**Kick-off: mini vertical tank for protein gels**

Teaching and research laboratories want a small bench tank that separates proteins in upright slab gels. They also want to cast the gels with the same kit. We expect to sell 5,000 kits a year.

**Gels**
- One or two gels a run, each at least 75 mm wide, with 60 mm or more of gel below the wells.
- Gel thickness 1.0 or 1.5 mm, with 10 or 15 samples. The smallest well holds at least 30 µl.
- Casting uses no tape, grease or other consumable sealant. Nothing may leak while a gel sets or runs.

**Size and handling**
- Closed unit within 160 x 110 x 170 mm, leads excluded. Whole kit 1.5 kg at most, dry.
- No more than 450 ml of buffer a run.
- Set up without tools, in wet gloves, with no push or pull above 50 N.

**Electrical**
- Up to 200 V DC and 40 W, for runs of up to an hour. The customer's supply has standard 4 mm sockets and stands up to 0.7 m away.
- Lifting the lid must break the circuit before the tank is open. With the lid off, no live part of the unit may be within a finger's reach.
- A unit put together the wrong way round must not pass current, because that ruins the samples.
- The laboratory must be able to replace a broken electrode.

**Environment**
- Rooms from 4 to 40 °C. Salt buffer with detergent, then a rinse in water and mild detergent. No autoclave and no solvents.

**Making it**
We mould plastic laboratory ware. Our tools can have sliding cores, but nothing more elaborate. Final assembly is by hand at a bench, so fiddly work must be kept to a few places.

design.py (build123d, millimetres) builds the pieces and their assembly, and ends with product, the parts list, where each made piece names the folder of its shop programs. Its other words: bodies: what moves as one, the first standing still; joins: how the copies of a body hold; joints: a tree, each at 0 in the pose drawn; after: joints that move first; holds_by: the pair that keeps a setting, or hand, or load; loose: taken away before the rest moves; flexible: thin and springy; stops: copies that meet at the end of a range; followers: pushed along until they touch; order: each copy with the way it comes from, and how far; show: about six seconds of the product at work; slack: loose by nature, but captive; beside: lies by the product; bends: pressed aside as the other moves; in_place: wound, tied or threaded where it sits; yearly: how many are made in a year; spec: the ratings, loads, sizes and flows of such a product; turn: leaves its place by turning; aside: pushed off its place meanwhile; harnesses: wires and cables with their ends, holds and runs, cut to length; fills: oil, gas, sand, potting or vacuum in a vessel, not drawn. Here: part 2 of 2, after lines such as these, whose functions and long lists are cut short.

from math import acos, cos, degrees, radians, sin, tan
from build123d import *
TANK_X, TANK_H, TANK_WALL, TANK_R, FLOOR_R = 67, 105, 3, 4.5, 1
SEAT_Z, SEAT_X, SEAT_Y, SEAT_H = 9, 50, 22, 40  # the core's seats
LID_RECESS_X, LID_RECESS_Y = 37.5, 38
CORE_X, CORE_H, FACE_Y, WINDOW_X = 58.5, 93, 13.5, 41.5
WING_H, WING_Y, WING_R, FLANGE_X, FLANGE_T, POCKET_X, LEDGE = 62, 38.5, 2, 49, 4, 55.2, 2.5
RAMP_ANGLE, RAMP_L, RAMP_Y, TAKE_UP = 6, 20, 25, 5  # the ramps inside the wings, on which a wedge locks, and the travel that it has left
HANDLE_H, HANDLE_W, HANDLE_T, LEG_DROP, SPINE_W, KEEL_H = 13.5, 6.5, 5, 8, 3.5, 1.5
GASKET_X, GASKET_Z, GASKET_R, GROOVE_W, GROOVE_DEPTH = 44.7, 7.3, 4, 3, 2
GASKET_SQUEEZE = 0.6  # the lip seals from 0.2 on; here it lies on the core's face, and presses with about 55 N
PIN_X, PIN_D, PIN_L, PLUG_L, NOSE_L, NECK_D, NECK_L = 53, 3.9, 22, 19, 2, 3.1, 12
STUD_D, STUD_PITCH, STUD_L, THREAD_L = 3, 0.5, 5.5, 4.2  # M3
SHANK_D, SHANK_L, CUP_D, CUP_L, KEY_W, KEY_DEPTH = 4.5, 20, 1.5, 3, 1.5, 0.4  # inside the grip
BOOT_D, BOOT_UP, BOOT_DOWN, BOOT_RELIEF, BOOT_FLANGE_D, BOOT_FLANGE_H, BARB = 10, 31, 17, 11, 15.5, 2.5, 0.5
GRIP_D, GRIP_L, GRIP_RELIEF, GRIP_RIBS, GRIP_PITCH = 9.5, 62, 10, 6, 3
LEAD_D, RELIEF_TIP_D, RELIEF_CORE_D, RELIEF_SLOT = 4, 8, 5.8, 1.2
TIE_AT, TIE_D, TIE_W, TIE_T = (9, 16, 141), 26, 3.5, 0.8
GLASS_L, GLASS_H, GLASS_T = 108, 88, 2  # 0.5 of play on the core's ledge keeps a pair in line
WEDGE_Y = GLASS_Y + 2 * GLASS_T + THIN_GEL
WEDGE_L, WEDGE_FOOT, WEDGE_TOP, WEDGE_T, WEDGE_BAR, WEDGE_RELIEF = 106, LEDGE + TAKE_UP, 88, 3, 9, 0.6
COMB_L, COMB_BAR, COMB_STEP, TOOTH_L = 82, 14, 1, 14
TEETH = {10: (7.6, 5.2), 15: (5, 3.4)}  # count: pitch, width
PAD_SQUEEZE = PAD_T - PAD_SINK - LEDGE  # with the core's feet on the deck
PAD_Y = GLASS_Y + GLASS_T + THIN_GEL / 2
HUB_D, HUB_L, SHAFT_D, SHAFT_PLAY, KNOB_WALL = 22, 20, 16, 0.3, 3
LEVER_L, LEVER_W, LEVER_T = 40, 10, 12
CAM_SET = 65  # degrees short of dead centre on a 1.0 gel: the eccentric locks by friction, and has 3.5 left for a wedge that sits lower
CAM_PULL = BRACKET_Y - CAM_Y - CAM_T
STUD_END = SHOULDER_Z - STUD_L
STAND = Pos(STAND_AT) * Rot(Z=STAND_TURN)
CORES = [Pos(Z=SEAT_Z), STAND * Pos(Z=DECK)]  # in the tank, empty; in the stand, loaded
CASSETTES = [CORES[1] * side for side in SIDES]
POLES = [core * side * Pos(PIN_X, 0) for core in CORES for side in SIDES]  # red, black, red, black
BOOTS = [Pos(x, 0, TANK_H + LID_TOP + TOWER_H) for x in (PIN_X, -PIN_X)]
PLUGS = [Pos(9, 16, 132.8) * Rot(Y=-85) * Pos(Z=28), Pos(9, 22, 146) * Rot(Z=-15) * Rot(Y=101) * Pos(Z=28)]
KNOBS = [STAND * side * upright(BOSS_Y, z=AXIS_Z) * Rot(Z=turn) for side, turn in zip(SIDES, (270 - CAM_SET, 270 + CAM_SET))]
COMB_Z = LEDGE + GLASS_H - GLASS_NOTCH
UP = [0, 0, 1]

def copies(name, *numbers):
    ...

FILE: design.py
def point(place, x=0.0, y=0.0, z=0.0):
    return [round(v, 3) for v in (place * Pos(x, y, z)).position]


def way(place, x=0.0, y=0.0, z=1.0):
    return [round(v, 5) for v in (place * Pos(x, y, z)).position - place.position]


def made(folder, material, finish, **more):
    return {"folder": folder, "material": material, "finish": finish, **more}


def core_copies(n):
    pair = (2 * n - 1, 2 * n)
    return [f"{name}-{n}" for name in ("Core", "Red ring", "Black ring", "Anode wire", "Anode sleeve", "Cathode wire", "Cathode sleeve", "Feed seal", "End seal")] + [
        copy for name in ("Gasket", "Pin", "Lantern spring", "Washer", "Lock washer", "Nut") for copy in copies(name, *pair)] + [
        f"Washer-{k + 4}" for k in pair]


def core_steps(n):
    a, b = 2 * n - 1, 2 * n

    def from_below(name, skip=0):
        return [{"put": [f"{name}-{k + skip}"], "path": [[0, 0, -STUD_L - 0.5], way(POLES[k - 1], 15, 0, 0)]} for k in (a, b)]

    return {"group": f"core {n}", "steps": [
        {"put": [f"Core-{n}"]},
        {"put": [f"Red ring-{n}", f"Black ring-{n}"], "from": UP, "travel": 20},
        {"put": copies("Pin", a, b), "from": UP, "travel": 30},
        {"put": copies("Lantern spring", a, b), "in_place": "opened"},
        *from_below("Washer"),
        {"put": [f"Feed seal-{n}"], "path": [way(CORES[n - 1], 10, 0, 0), way(CORES[n - 1], 0, 40, 0)]},
        {"put": [f"Anode sleeve-{n}", f"Cathode sleeve-{n}"], "in_place": "threaded"},
        {"put": [f"Anode wire-{n}", f"Cathode wire-{n}"], "in_place": "threaded"},
        {"put": [f"End seal-{n}"], "path": [way(CORES[n - 1], -10, 0, 0), way(CORES[n - 1], 0, 40, 0)]},
        *from_below("Washer", 4),
        *from_below("Lock washer"),
        *from_below("Nut"),
        {"put": [f"Gasket-{a}"], "from": way(CORES[n - 1], 0, -1, 0), "travel": 40},
        {"put": [f"Gasket-{b}"], "from": way(CORES[n - 1], 0, 1, 0), "travel": 40}]}


def lift(name, on, at, travel, **more):
    return {"name": name, "type": "slide", "on": on, "moves": name, "at": at, "axis": UP, "range": [0, travel], "loose": True, **more}


def act(name, joint, grip, at, hold, by, curve):
    return {"act": name, "joint": joint, "from": curve[0][0], "to": curve[-1][0], "grip": grip, "at": at, "hold": hold, "by": by, "curve": curve, "source": "worked"}


COLOURS = {1: "Red", 2: "Black"}
RELEASE = {1: CAM_SET - 180, 2: 180 - CAM_SET}  # the lever stands upright
CAMS_OUT = {"cam 1.turn": RELEASE[1], "cam 2.turn": RELEASE[2], "cam 1.slide": CAM_PULL, "cam 2.slide": CAM_PULL}
UNCLAMPED = {n: {f"wedge {n}": 90, f"comb {n}": 30} for n in (1, 2)}
SPARE_COMBS = [f"{name}-{n}" for name in ("Thin comb 15", "Thick comb 10", "Thick comb 15") for n in (1, 2)]
SPARE_PLATES = ["Blanking plate-1", *copies("Flat plate", 3, 4), *copies("Thick spacer", 1, 2, 3, 4)]
HANK = {  # each lead from its boot: free length, two points of the loop, then y, z and the slopes at which it passes the tie; last, the loop to the plug
    "Red": [(63, (46, 2, 165), (30, 5, 160), 6, 142.5, 0.2, 0.5), (132, (-30, -8, 130), (-32, 12, 152), 13, 151, 0.1, 0.1),
            (140, (52, 26, 160), (54, 6, 140), 10.5, 143, 0, 0), (138, (-36, 8, 134), (-36, 26, 153), 17.5, 151.5, 0, 0),
            (140, (52, 26, 150), (52, 8, 125), 8.5, 133.5, 0, 0), (140, (-36, 12, 124), (-36, 42, 134), 25.5, 136.5, 0, 0), (112, (50, 42, 130), (68, 24, 128))],
    "Black": [(77, (-46, 2, 165), (-25, 4, 160), 7.5, 148.5, 0, 0), (130, (48, 20, 150), (48, 4, 128), 6.5, 137.5, 0, 0),
              (134, (-34, 6, 128), (-34, 28, 142), 12.5, 139, -0.1, -0.1), (134, (50, 8, 132), (50, 34, 144), 21, 138, 0, 0),
              (134, (-34, 20, 122), (-34, 44, 134), 23.5, 132.5, 0, 0), (134, (50, 16, 122), (52, 42, 136), 26.5, 141, 0, 0), (128, (-48, 34, 134), (-50, 52, 158))],
}


CONTACTS = [[f"Lantern spring-{n}", f"Socket-{n}"] for n in (1, 2)]
WEDGING = [["Wedge-1", "Core-2"], ["Wedge-1", "Flat plate-1"], ["Gasket-3", "Notched plate-1"]]
WEDGE_BITE = round(GASKET_SQUEEZE / tan(radians(RAMP_ANGLE)), 1)  # its travel against the gasket
SWING_R = 1000
HANDLE_Z = CORE_H + HANDLE_H - HANDLE_T / 2
WEDGE_GRIP = point(CASSETTES[0], 0, -WEDGE_Y - WEDGE_BAR / 2, WEDGE_TOP)
WEDGE_HOOK = point(CASSETTES[0], 0, 1.5 - WEDGE_Y - WEDGE_BAR, WEDGE_TOP - WEDGE_T)  # under its top bar
LEVER_GRIP = point(KNOBS[0], LEVER_L - 5, 0, HUB_L - LEVER_T / 2)
LID_GRIP = [0, -LID_RECESS_Y, TANK_H - 6]


def lead(n, net):
    colour, holds, run = COLOURS[n], {}, ["lid"]
    for k, (length, first, second, *tied) in enumerate(HANK[colour]):
        if tied:
            holds[f"t{k}"] = {"by": "Twist tie-1", "after": "Twist tie-1", "at": [TIE_AT[0], *tied[:2]], "along": [1, *tied[2:]]}
        run += [length, first, second, f"t{k}" if tied else "supply"]
    return {"name": f"{colour} lead", "after": "Ferrule-4", "holds": holds, "runs": [run],
            "ends": {"lid": {"on": f"Socket-{n}", "drawn": f"{colour} boot-1", "by": "solder", "at": point(BOOTS[n - 1], z=BOOT_UP), "out": UP},
                     "supply": {"on": f"Plug-{n}", "drawn": f"{colour} grip-1", "by": "solder", "at": point(PLUGS[n - 1], z=-GRIP_L), "out": way(PLUGS[n - 1], z=-1)}},
            "cables": [{"kind": f"1x0.75 {colour.lower()} silicone cable", "d": LEAD_D, "from": "lid", "to": "supply", "cores": [[net, "1", "1", colour.lower(), 0.2]]}]}


product = {
    "name": "Mini dual vertical protein electrophoresis tank",
    "yearly": 5000,
    "pieces": {
        "Tank": made("tank", "PC", "clear"),
        "Label": made("label", "PET", "white plastic"),
        "Lid": made("lid", "PC", "clear #0aa6dc plastic"),
        "Red boot": made("boot", "TPE", "#d8282e plastic"),
        "Black boot": made("boot", "TPE", "#1c1d26 plastic"),
        "Red grip": made("grip", "TPE", "#d8282e plastic"),
        "Black grip": made("grip", "TPE", "#1c1d26 plastic"),
        "Socket": made("socket", "brass C360", "nickel"),
        "Plug": made("plug", "brass C360", "nickel"),
        "Pin": made("pin", "brass C360", "nickel", threads=[{"male": True, "d": STUD_D, "pitch": STUD_PITCH, "from": [0, 0, STUD_END], "to": [0, 0, STUD_END + THREAD_L]}]),
        "Lantern spring": {"bought": "lantern spring for a 4 mm banana plug", "material": "beryllium copper", "finish": "nickel", "grams": 0.13, "flexible": True},
        "Ferrule": {"bought": "crimp ferrule for a 4 mm cord, 2 long", "material": "brass C260", "finish": "brass", "grams": 0.12},
        "Twist tie": {"bought": "twist tie 3.5 x 120, covered wire", "material": "PVC", "finish": "black plastic", "grams": 0.4, "flexible": True},
        "Core": made("core", "ABS", "#e6e4d8 plastic"),
        "Gasket": made("gasket", "silicone", "white rubber"),
        "Red ring": made("ring", "PP", "#d8282e plastic"),
        "Black ring": made("ring", "PP", "#1c1d26 plastic"),
        "Washer": {"bought": "ISO7089 M3", "material": "stainless steel 316"},
        "Lock washer": {"bought": "spring lock washer M3, DIN 127 B, 3.1 x 6.2 x 0.8", "material": "stainless steel 316", "finish": "stainless steel", "grams": 0.13},
        "Nut": {"bought": "ISO4032 M3", "material": "stainless steel 316"},
        "Anode wire": {"bought": "platinum wire 0.3 x 200", "material": "platinum", "finish": "silver", "flexible": True},
        "Cathode wire": {"bought": "platinum wire 0.3 x 200", "material": "platinum", "finish": "silver", "flexible": True},
        "Anode sleeve": {"bought": "PTFE tube 1 x 0.4 x 92", "material": "PTFE", "finish": "white plastic", "grams": 0.12, "flexible": True},
        "Cathode sleeve": {"bought": "PTFE tube 1 x 0.4 x 78", "material": "PTFE", "finish": "white plastic", "grams": 0.11, "flexible": True},
        "Feed seal": made("feed_seal", "silicone", "#c9b27c rubber"),
        "End seal": made("end_seal", "silicone", "#c9b27c rubber"),
        "Notched plate": made("notched_plate", "soda-lime glass", "clear"),
        "Flat plate": made("flat_plate", "soda-lime glass", "clear"),
        "Spacer": made("spacer", "soda-lime glass", "clear"),
        "Thick spacer": made("thick_spacer", "soda-lime glass", "clear"),
        "Blanking plate": made("blanking_plate", "soda-lime glass", "clear"),
        "Ice tray": made("ice_tray", "PP", "white plastic"),
        "Wedge": made("wedge", "PC", "clear"),
        "Stand": made("stand", "ABS", "#1c2c9c plastic"),
        "Pad": made("pad", "foam", "grey rubber"),  # closed-cell silicone sponge
        "Knob": made("knob", "ABS", "white plastic"),
        "Cam": made("cam", "ABS", "#f0502e plastic"),
        "Cam screw": {"bought": "TAPPING 2.9x9.5", "material": "stainless steel 304"},
        **{f"{size} comb {teeth}": made(f"{size.lower()}_comb_{teeth}", "ABS", "#0562b8 plastic") for size in ("Thin", "Thick") for teeth in TEETH},
    },
    "bodies": {
        "tank": ["Tank-1", "Label-1"],
        "stand": ["Stand-1", *copies("Pad", 1, 2)],
        "lid": ["Lid-1", "Red boot-1", "Black boot-1", *copies("Socket", 1, 2), *copies("Ferrule", 1, 2)],
        "hank": ["Twist tie-1", "Red grip-1", "Black grip-1", *copies("Plug", 1, 2), *copies("Ferrule", 3, 4), *copies("Lantern spring", 5, 6)],
        "core": core_copies(1),
        "casting core": core_copies(2),
        **{f"notched plate {n}": [f"Notched plate-{n}"] for n in (1, 2)},
        **{f"flat plate {n}": [f"Flat plate-{n}", *copies("Spacer", 2 * n - 1, 2 * n)] for n in (1, 2)},
        **{f"wedge {n}": [f"Wedge-{n}"] for n in (1, 2)},
        **{f"comb {n}": [f"Thin comb 10-{n}"] for n in (1, 2)},
        **{f"cam {n}": [f"Knob-{n}", f"Cam-{n}", f"Cam screw-{n}"] for n in (1, 2)},
    },
    "joins": [
        ["Label-1", "Tank-1", "glue"],
        *[join for n, colour in COLOURS.items() for join in (
            [f"{colour} boot-1", f"Socket-{n}", "overmould"], [f"{colour} boot-1", "Lid-1", "snap"], [f"{colour} grip-1", f"Plug-{n}", "overmould"],
            [f"{colour} boot-1", f"Ferrule-{n}", "overmould"], [f"{colour} grip-1", f"Ferrule-{n + 2}", "overmould"],
            ["Twist tie-1", f"{colour} grip-1", "tie"],
            [f"Pad-{n}", "Stand-1", "rests"],
            [f"Feed seal-{n}", f"Core-{n}", "press"], [f"End seal-{n}", f"Core-{n}", "press"])],
        *[[f"{name}-{n}", f"Core-{(n + 1) // 2}", "press"] for name in ("Gasket", "Pin") for n in (1, 2, 3, 4)],
        *[[f"Thick spacer-{n}", f"Flat plate-{(n + 5) // 2}", "glue"] for n in (1, 2, 3, 4)],
        *[[f"Spacer-{n}", f"Flat plate-{(n + 1) // 2}", "glue"] for n in (1, 2, 3, 4)],
        ["Flat plate-3", "Blanking plate-1", "rests"], *[["Flat plate-4", f"Thick spacer-{n}", "rests"] for n in (1, 2)],
    ],
    "joints": [
        lift("lid", "tank", [0, 0, TANK_H], 125, holds_by=CONTACTS[0]),
        {"name": "hank", "type": "ball", "on": "lid", "moves": "hank", "at": TIE_AT, "axis": [1, 0, 0], "slack": True},
        lift("core", "tank", [0, 0, SEAT_Z], 100, after={"lid": 125}),
        lift("stand", "tank", point(STAND), 20),
        *[{"name": f"cam {n}", "type": "turn-slide", "on": "stand", "moves": f"cam {n}", "at": point(KNOBS[n - 1]), "axis": way(KNOBS[n - 1]),
           "range": {"turn": sorted((0, 2 * RELEASE[n])), "slide": [0, CAM_PULL]}, "holds_by": [f"Cam-{n}", f"Wedge-{n}"]} for n in (1, 2)],
        lift("casting core", "stand", point(CORES[1]), 70, after=CAMS_OUT),
        *[joint for n in (1, 2) for joint in (
            {"name": f"notched plate {n}", "type": "turn-slide", "on": "casting core", "moves": f"notched plate {n}",  # it lifts out, and the wedge drives it into the gasket
             "at": point(CASSETTES[n - 1], 0, -PAD_Y, GASKET_Z - SWING_R), "axis": UP, "about": way(CASSETTES[n - 1], 1, 0, 0),
             "range": {"slide": [0, 70], "turn": [0, degrees(GASKET_SQUEEZE / SWING_R)]}, "loose": True, "after": UNCLAMPED[n]},
            lift(f"flat plate {n}", f"notched plate {n}", point(CASSETTES[n - 1], 0, -PAD_Y, WING_H), 70, after=UNCLAMPED[n]),
            lift(f"wedge {n}", f"notched plate {n}", point(CASSETTES[n - 1], 0, -WEDGE_Y, WING_H), 90, after=CAMS_OUT, holds_by=[f"Wedge-{n}", "Core-2"]),
            lift(f"comb {n}", f"notched plate {n}", point(CASSETTES[n - 1], 0, -PAD_Y, COMB_Z), 30))],
    ],
    # The gasket pushes glass and wedge outward, until the wedge lies on its ramps or the lip stands free
    "followers": [{"joint": f"notched plate {n}.turn", "between": [f"Wedge-{n}", "Core-2"], "toward": 1} for n in (1, 2)],
    "bends": [CONTACTS[1], *[[f"Gasket-{n + 2}", f"Notched plate-{n}"] for n in (1, 2)]],
    "beside": SPARE_COMBS + SPARE_PLATES + ["Ice tray-1"],
    "harnesses": [lead(1, "+200V"), lead(2, "0V")],
    "order": [
        {"put": ["Tank-1"]},
        {"put": ["Label-1"], "from": [0, -1, 0], "travel": 20},
        core_steps(1),
        {"put": ["@core 1"], "from": UP, "travel": 110},
        {"group": "lid", "steps": [
            {"put": ["Lid-1"]},
            {"group": "leads", "steps": [  # each lead is soldered to its bare contacts, and lies in the moulds as boot and grip are shot
                {"put": [*copies("Socket", 1, 2), *copies("Plug", 1, 2), *copies("Ferrule", 1, 2, 3, 4)]},
                {"put": ["Red boot-1", "Black boot-1"], "from": UP, "travel": 40},
                *[{"put": [f"{colour} grip-1"], "from": way(PLUGS[n - 1], z=-1), "travel": 30} for n, colour in COLOURS.items()],
                {"put": copies("Lantern spring", 5, 6), "in_place": "opened"}]},
            {"put": ["@leads"], "from": UP, "travel": 25},
            {"put": ["Twist tie-1"], "in_place": "tied"}]},
        {"put": ["@lid"], "from": UP, "travel": 45},
        {"put": ["Stand-1"], "from": UP, "travel": 20},
        {"put": copies("Pad", 1, 2), "from": UP, "travel": 70},
        {"group": "loaded core", "steps": [
            core_steps(2),
            {"put": ["@core 2"]},
            {"put": copies("Notched plate", 1, 2), "from": UP, "travel": 95},
            *[step for n in (1, 2) for step in (
                {"group": f"flat plate {n}", "steps": [{"put": [f"Flat plate-{n}"]}, {"put": copies("Spacer", 2 * n - 1, 2 * n), "from": way(CASSETTES[n - 1], 0, 1, 0), "travel": 10}]},
                {"put": [f"@flat plate {n}"], "from": UP, "travel": 95})],
            {"put": copies("Wedge", 1, 2), "from": UP, "travel": 90}]},
        *[step for n in (1, 2) for step in (
            {"put": [f"Knob-{n}"], "from": way(KNOBS[n - 1]), "travel": 30},
            {"put": [f"Cam-{n}"], "from": way(KNOBS[n - 1], z=-1), "travel": 10},
            {"put": [f"Cam screw-{n}"], "from": way(KNOBS[n - 1]), "travel": 45})],
        {"put": ["@loaded core"], "from": UP, "travel": 70, "aside": {f"{name}-{n}": way(KNOBS[n - 1], z=CAM_PULL) for n in (1, 2) for name in ("Knob", "Cam", "Cam screw")}},
        {"put": copies("Thin comb 10", 1, 2), "from": UP, "travel": 30},
        {"put": SPARE_COMBS + SPARE_PLATES[:1] + ["Ice tray-1"], "from": UP, "travel": 10},
        *[{"put": put, "from": UP, "travel": 10} for n in (1, 2) for put in ([f"Flat plate-{n + 2}"], copies("Thick spacer", 2 * n - 1, 2 * n))],
    ],
    "stops": [{"joint": "lid", "at": 0, "between": ["Lid-1", "Tank-1"]}, {"joint": "core", "at": 0, "between": ["Core-1", "Tank-1"]},
              {"joint": "casting core", "at": 0, "between": ["Core-2", "Stand-1"]}] + [stop for n in (1, 2) for stop in (
        *[{"joint": f"{name.lower()} {n}", "at": 0, "between": [f"{name}-{n}", "Core-2"]} for name in ("Wedge", "Flat plate")],
        {"joint": f"notched plate {n}.slide", "at": 0, "between": [f"Notched plate-{n}", "Core-2"]},
        {"joint": f"comb {n}", "at": 0, "between": [f"Thin comb 10-{n}", f"Notched plate-{n}"]},
        *[{"joint": f"cam {n}.turn", "at": at, "between": [f"Cam-{n}", f"Wedge-{n}"]} for at in (0, 2 * RELEASE[n])],
        {"joint": f"cam {n}.slide", "at": 0, "between": [f"Knob-{n}", "Stand-1"]},
        {"joint": f"cam {n}.slide", "at": CAM_PULL, "between": [f"Cam-{n}", "Stand-1"]})],
    "fills": [{"in": "Tank-1", "of": "water", "litres": 0.4}],  # running buffer
    "spec": {
        "volts": 200, "watts": 40, "grams": 1000, "meets": ["water"], "range_c": [4, 40],
        "mates": [["Plug-1", "4 mm plug"], ["Pin-1", "4 mm plug"], ["Socket-1", "4 mm socket"]],
        "wetted": [f"{name}-1" for name in ("Tank", "Core", "Gasket", "Anode wire", "Cathode wire", "Anode sleeve", "Cathode sleeve", "Feed seal", "End seal",
                                            "Notched plate", "Flat plate", "Spacer", "Thick spacer", "Blanking plate", "Wedge", "Pad", "Thin comb 10", "Ice tray")],
        "acts": [
            act("lower a plate into the core", "flat plate 1", "Flat plate-1", point(CASSETTES[0], 0, GLASS_T / 2 - WEDGE_Y, LEDGE + GLASS_H), "Core-2", [], [[70, -0.5], [0, -0.5]]),
            act("push a wedge home", "wedge 1", "Wedge-1", WEDGE_GRIP, "Core-2", WEDGING, [[90, -0.4], [WEDGE_BITE, -0.4], [1, 16], [0, 31]]),
            act("set the core on the stand", "casting core", "Core-2", point(CORES[1], z=HANDLE_Z), "Stand-1", [], [[70, -3.7], [PAD_SQUEEZE, -3.7]]),
            act("push a knob in", "cam 1.slide", "Knob-1", point(KNOBS[0], z=HUB_L - 4), "Stand-1", [["Knob-1", "Stand-1"]], [[CAM_PULL, 0.1], [0, 0.1]]),  # done with the cam turned back
            act("turn a cam down", "cam 1.turn", "Knob-1", LEVER_GRIP, "Stand-1", [["Cam-1", "Wedge-1"], ["Pad-1", "Flat plate-1"], ["Knob-1", "Stand-1"]],
                [[RELEASE[1], 0.1], [-20, 0.1], [-10, 7], [0, 13]]),
            act("push a comb in", "comb 1", "Thin comb 10-1", point(CASSETTES[0], 0, -PAD_Y, COMB_Z + COMB_BAR - 3), "Core-2", ["viscous drag"], [[30, 0], [TOOTH_L, 0.2], [0, 0.5]]),
            act("pull a comb", "comb 1", "Thin comb 10-1", point(CASSETTES[0], 0, -PAD_Y, COMB_Z + COMB_BAR - 3), "Core-2", ["suction"], [[0, 0], [1, 3], [TOOTH_L, 0.5], [30, 0.1]]),
            act("lower the core into the tank", "core", "Core-1", point(CORES[0], z=HANDLE_Z), "Tank-1", [], [[100, -1], [0, -1]]),  # empty here; with its cassettes it weighs 3.7 N
            act("press the lid on", "lid", "Lid-1", LID_GRIP, "Tank-1", CONTACTS, [[125, -0.9], [9.5, -0.9], [6, 10.5], [3.5, 10], [0, 10]]),
            {"act": "plug a lead into the supply", "mate": "4 mm socket", "from": PLUG_L, "to": 0, "grip": "Red grip-1", "at": point(PLUGS[0], z=-SHANK_L), "by": ["Lantern spring-5"],
             "curve": [[PLUG_L, 0], [15, 0], [12, 6.5], [9, 5.5], [0, 5.5]], "source": "worked"},
            act("pull the lid off", "lid", "Lid-1", LID_GRIP, "Core-1", CONTACTS, [[0, 0], [0.5, 12], [5.5, 12], [9.5, 0.9], [125, 0.9]]),
            act("pull a wedge", "wedge 1", "Wedge-1", WEDGE_HOOK, "Core-2", WEDGING, [[0, 0], [0.2, 18], [1, 10], [WEDGE_BITE, 0.4], [90, 0.4]]),
        ]},
    "show": [{"move": {"cam 1.turn": RELEASE[1], "cam 2.turn": RELEASE[2]}, "seconds": 1}, {"move": {"cam 1.slide": CAM_PULL, "cam 2.slide": CAM_PULL}, "seconds": 0.4},
             {"move": {"lid": 125, "casting core": 70}, "seconds": 1}, {"move": {"core": 100, "comb 1": 30, "comb 2": 30, "wedge 1": 50}, "seconds": 1},
             {"move": {"core": 0, "comb 1": 0, "comb 2": 0, "wedge 1": 0}, "seconds": 1}, {"move": {"lid": 0, "casting core": 0}, "seconds": 1},
             {"move": {"cam 1.slide": 0, "cam 2.slide": 0}, "seconds": 0.4}, {"move": {"cam 1.turn": 0, "cam 2.turn": 0}, "seconds": 1}],
}
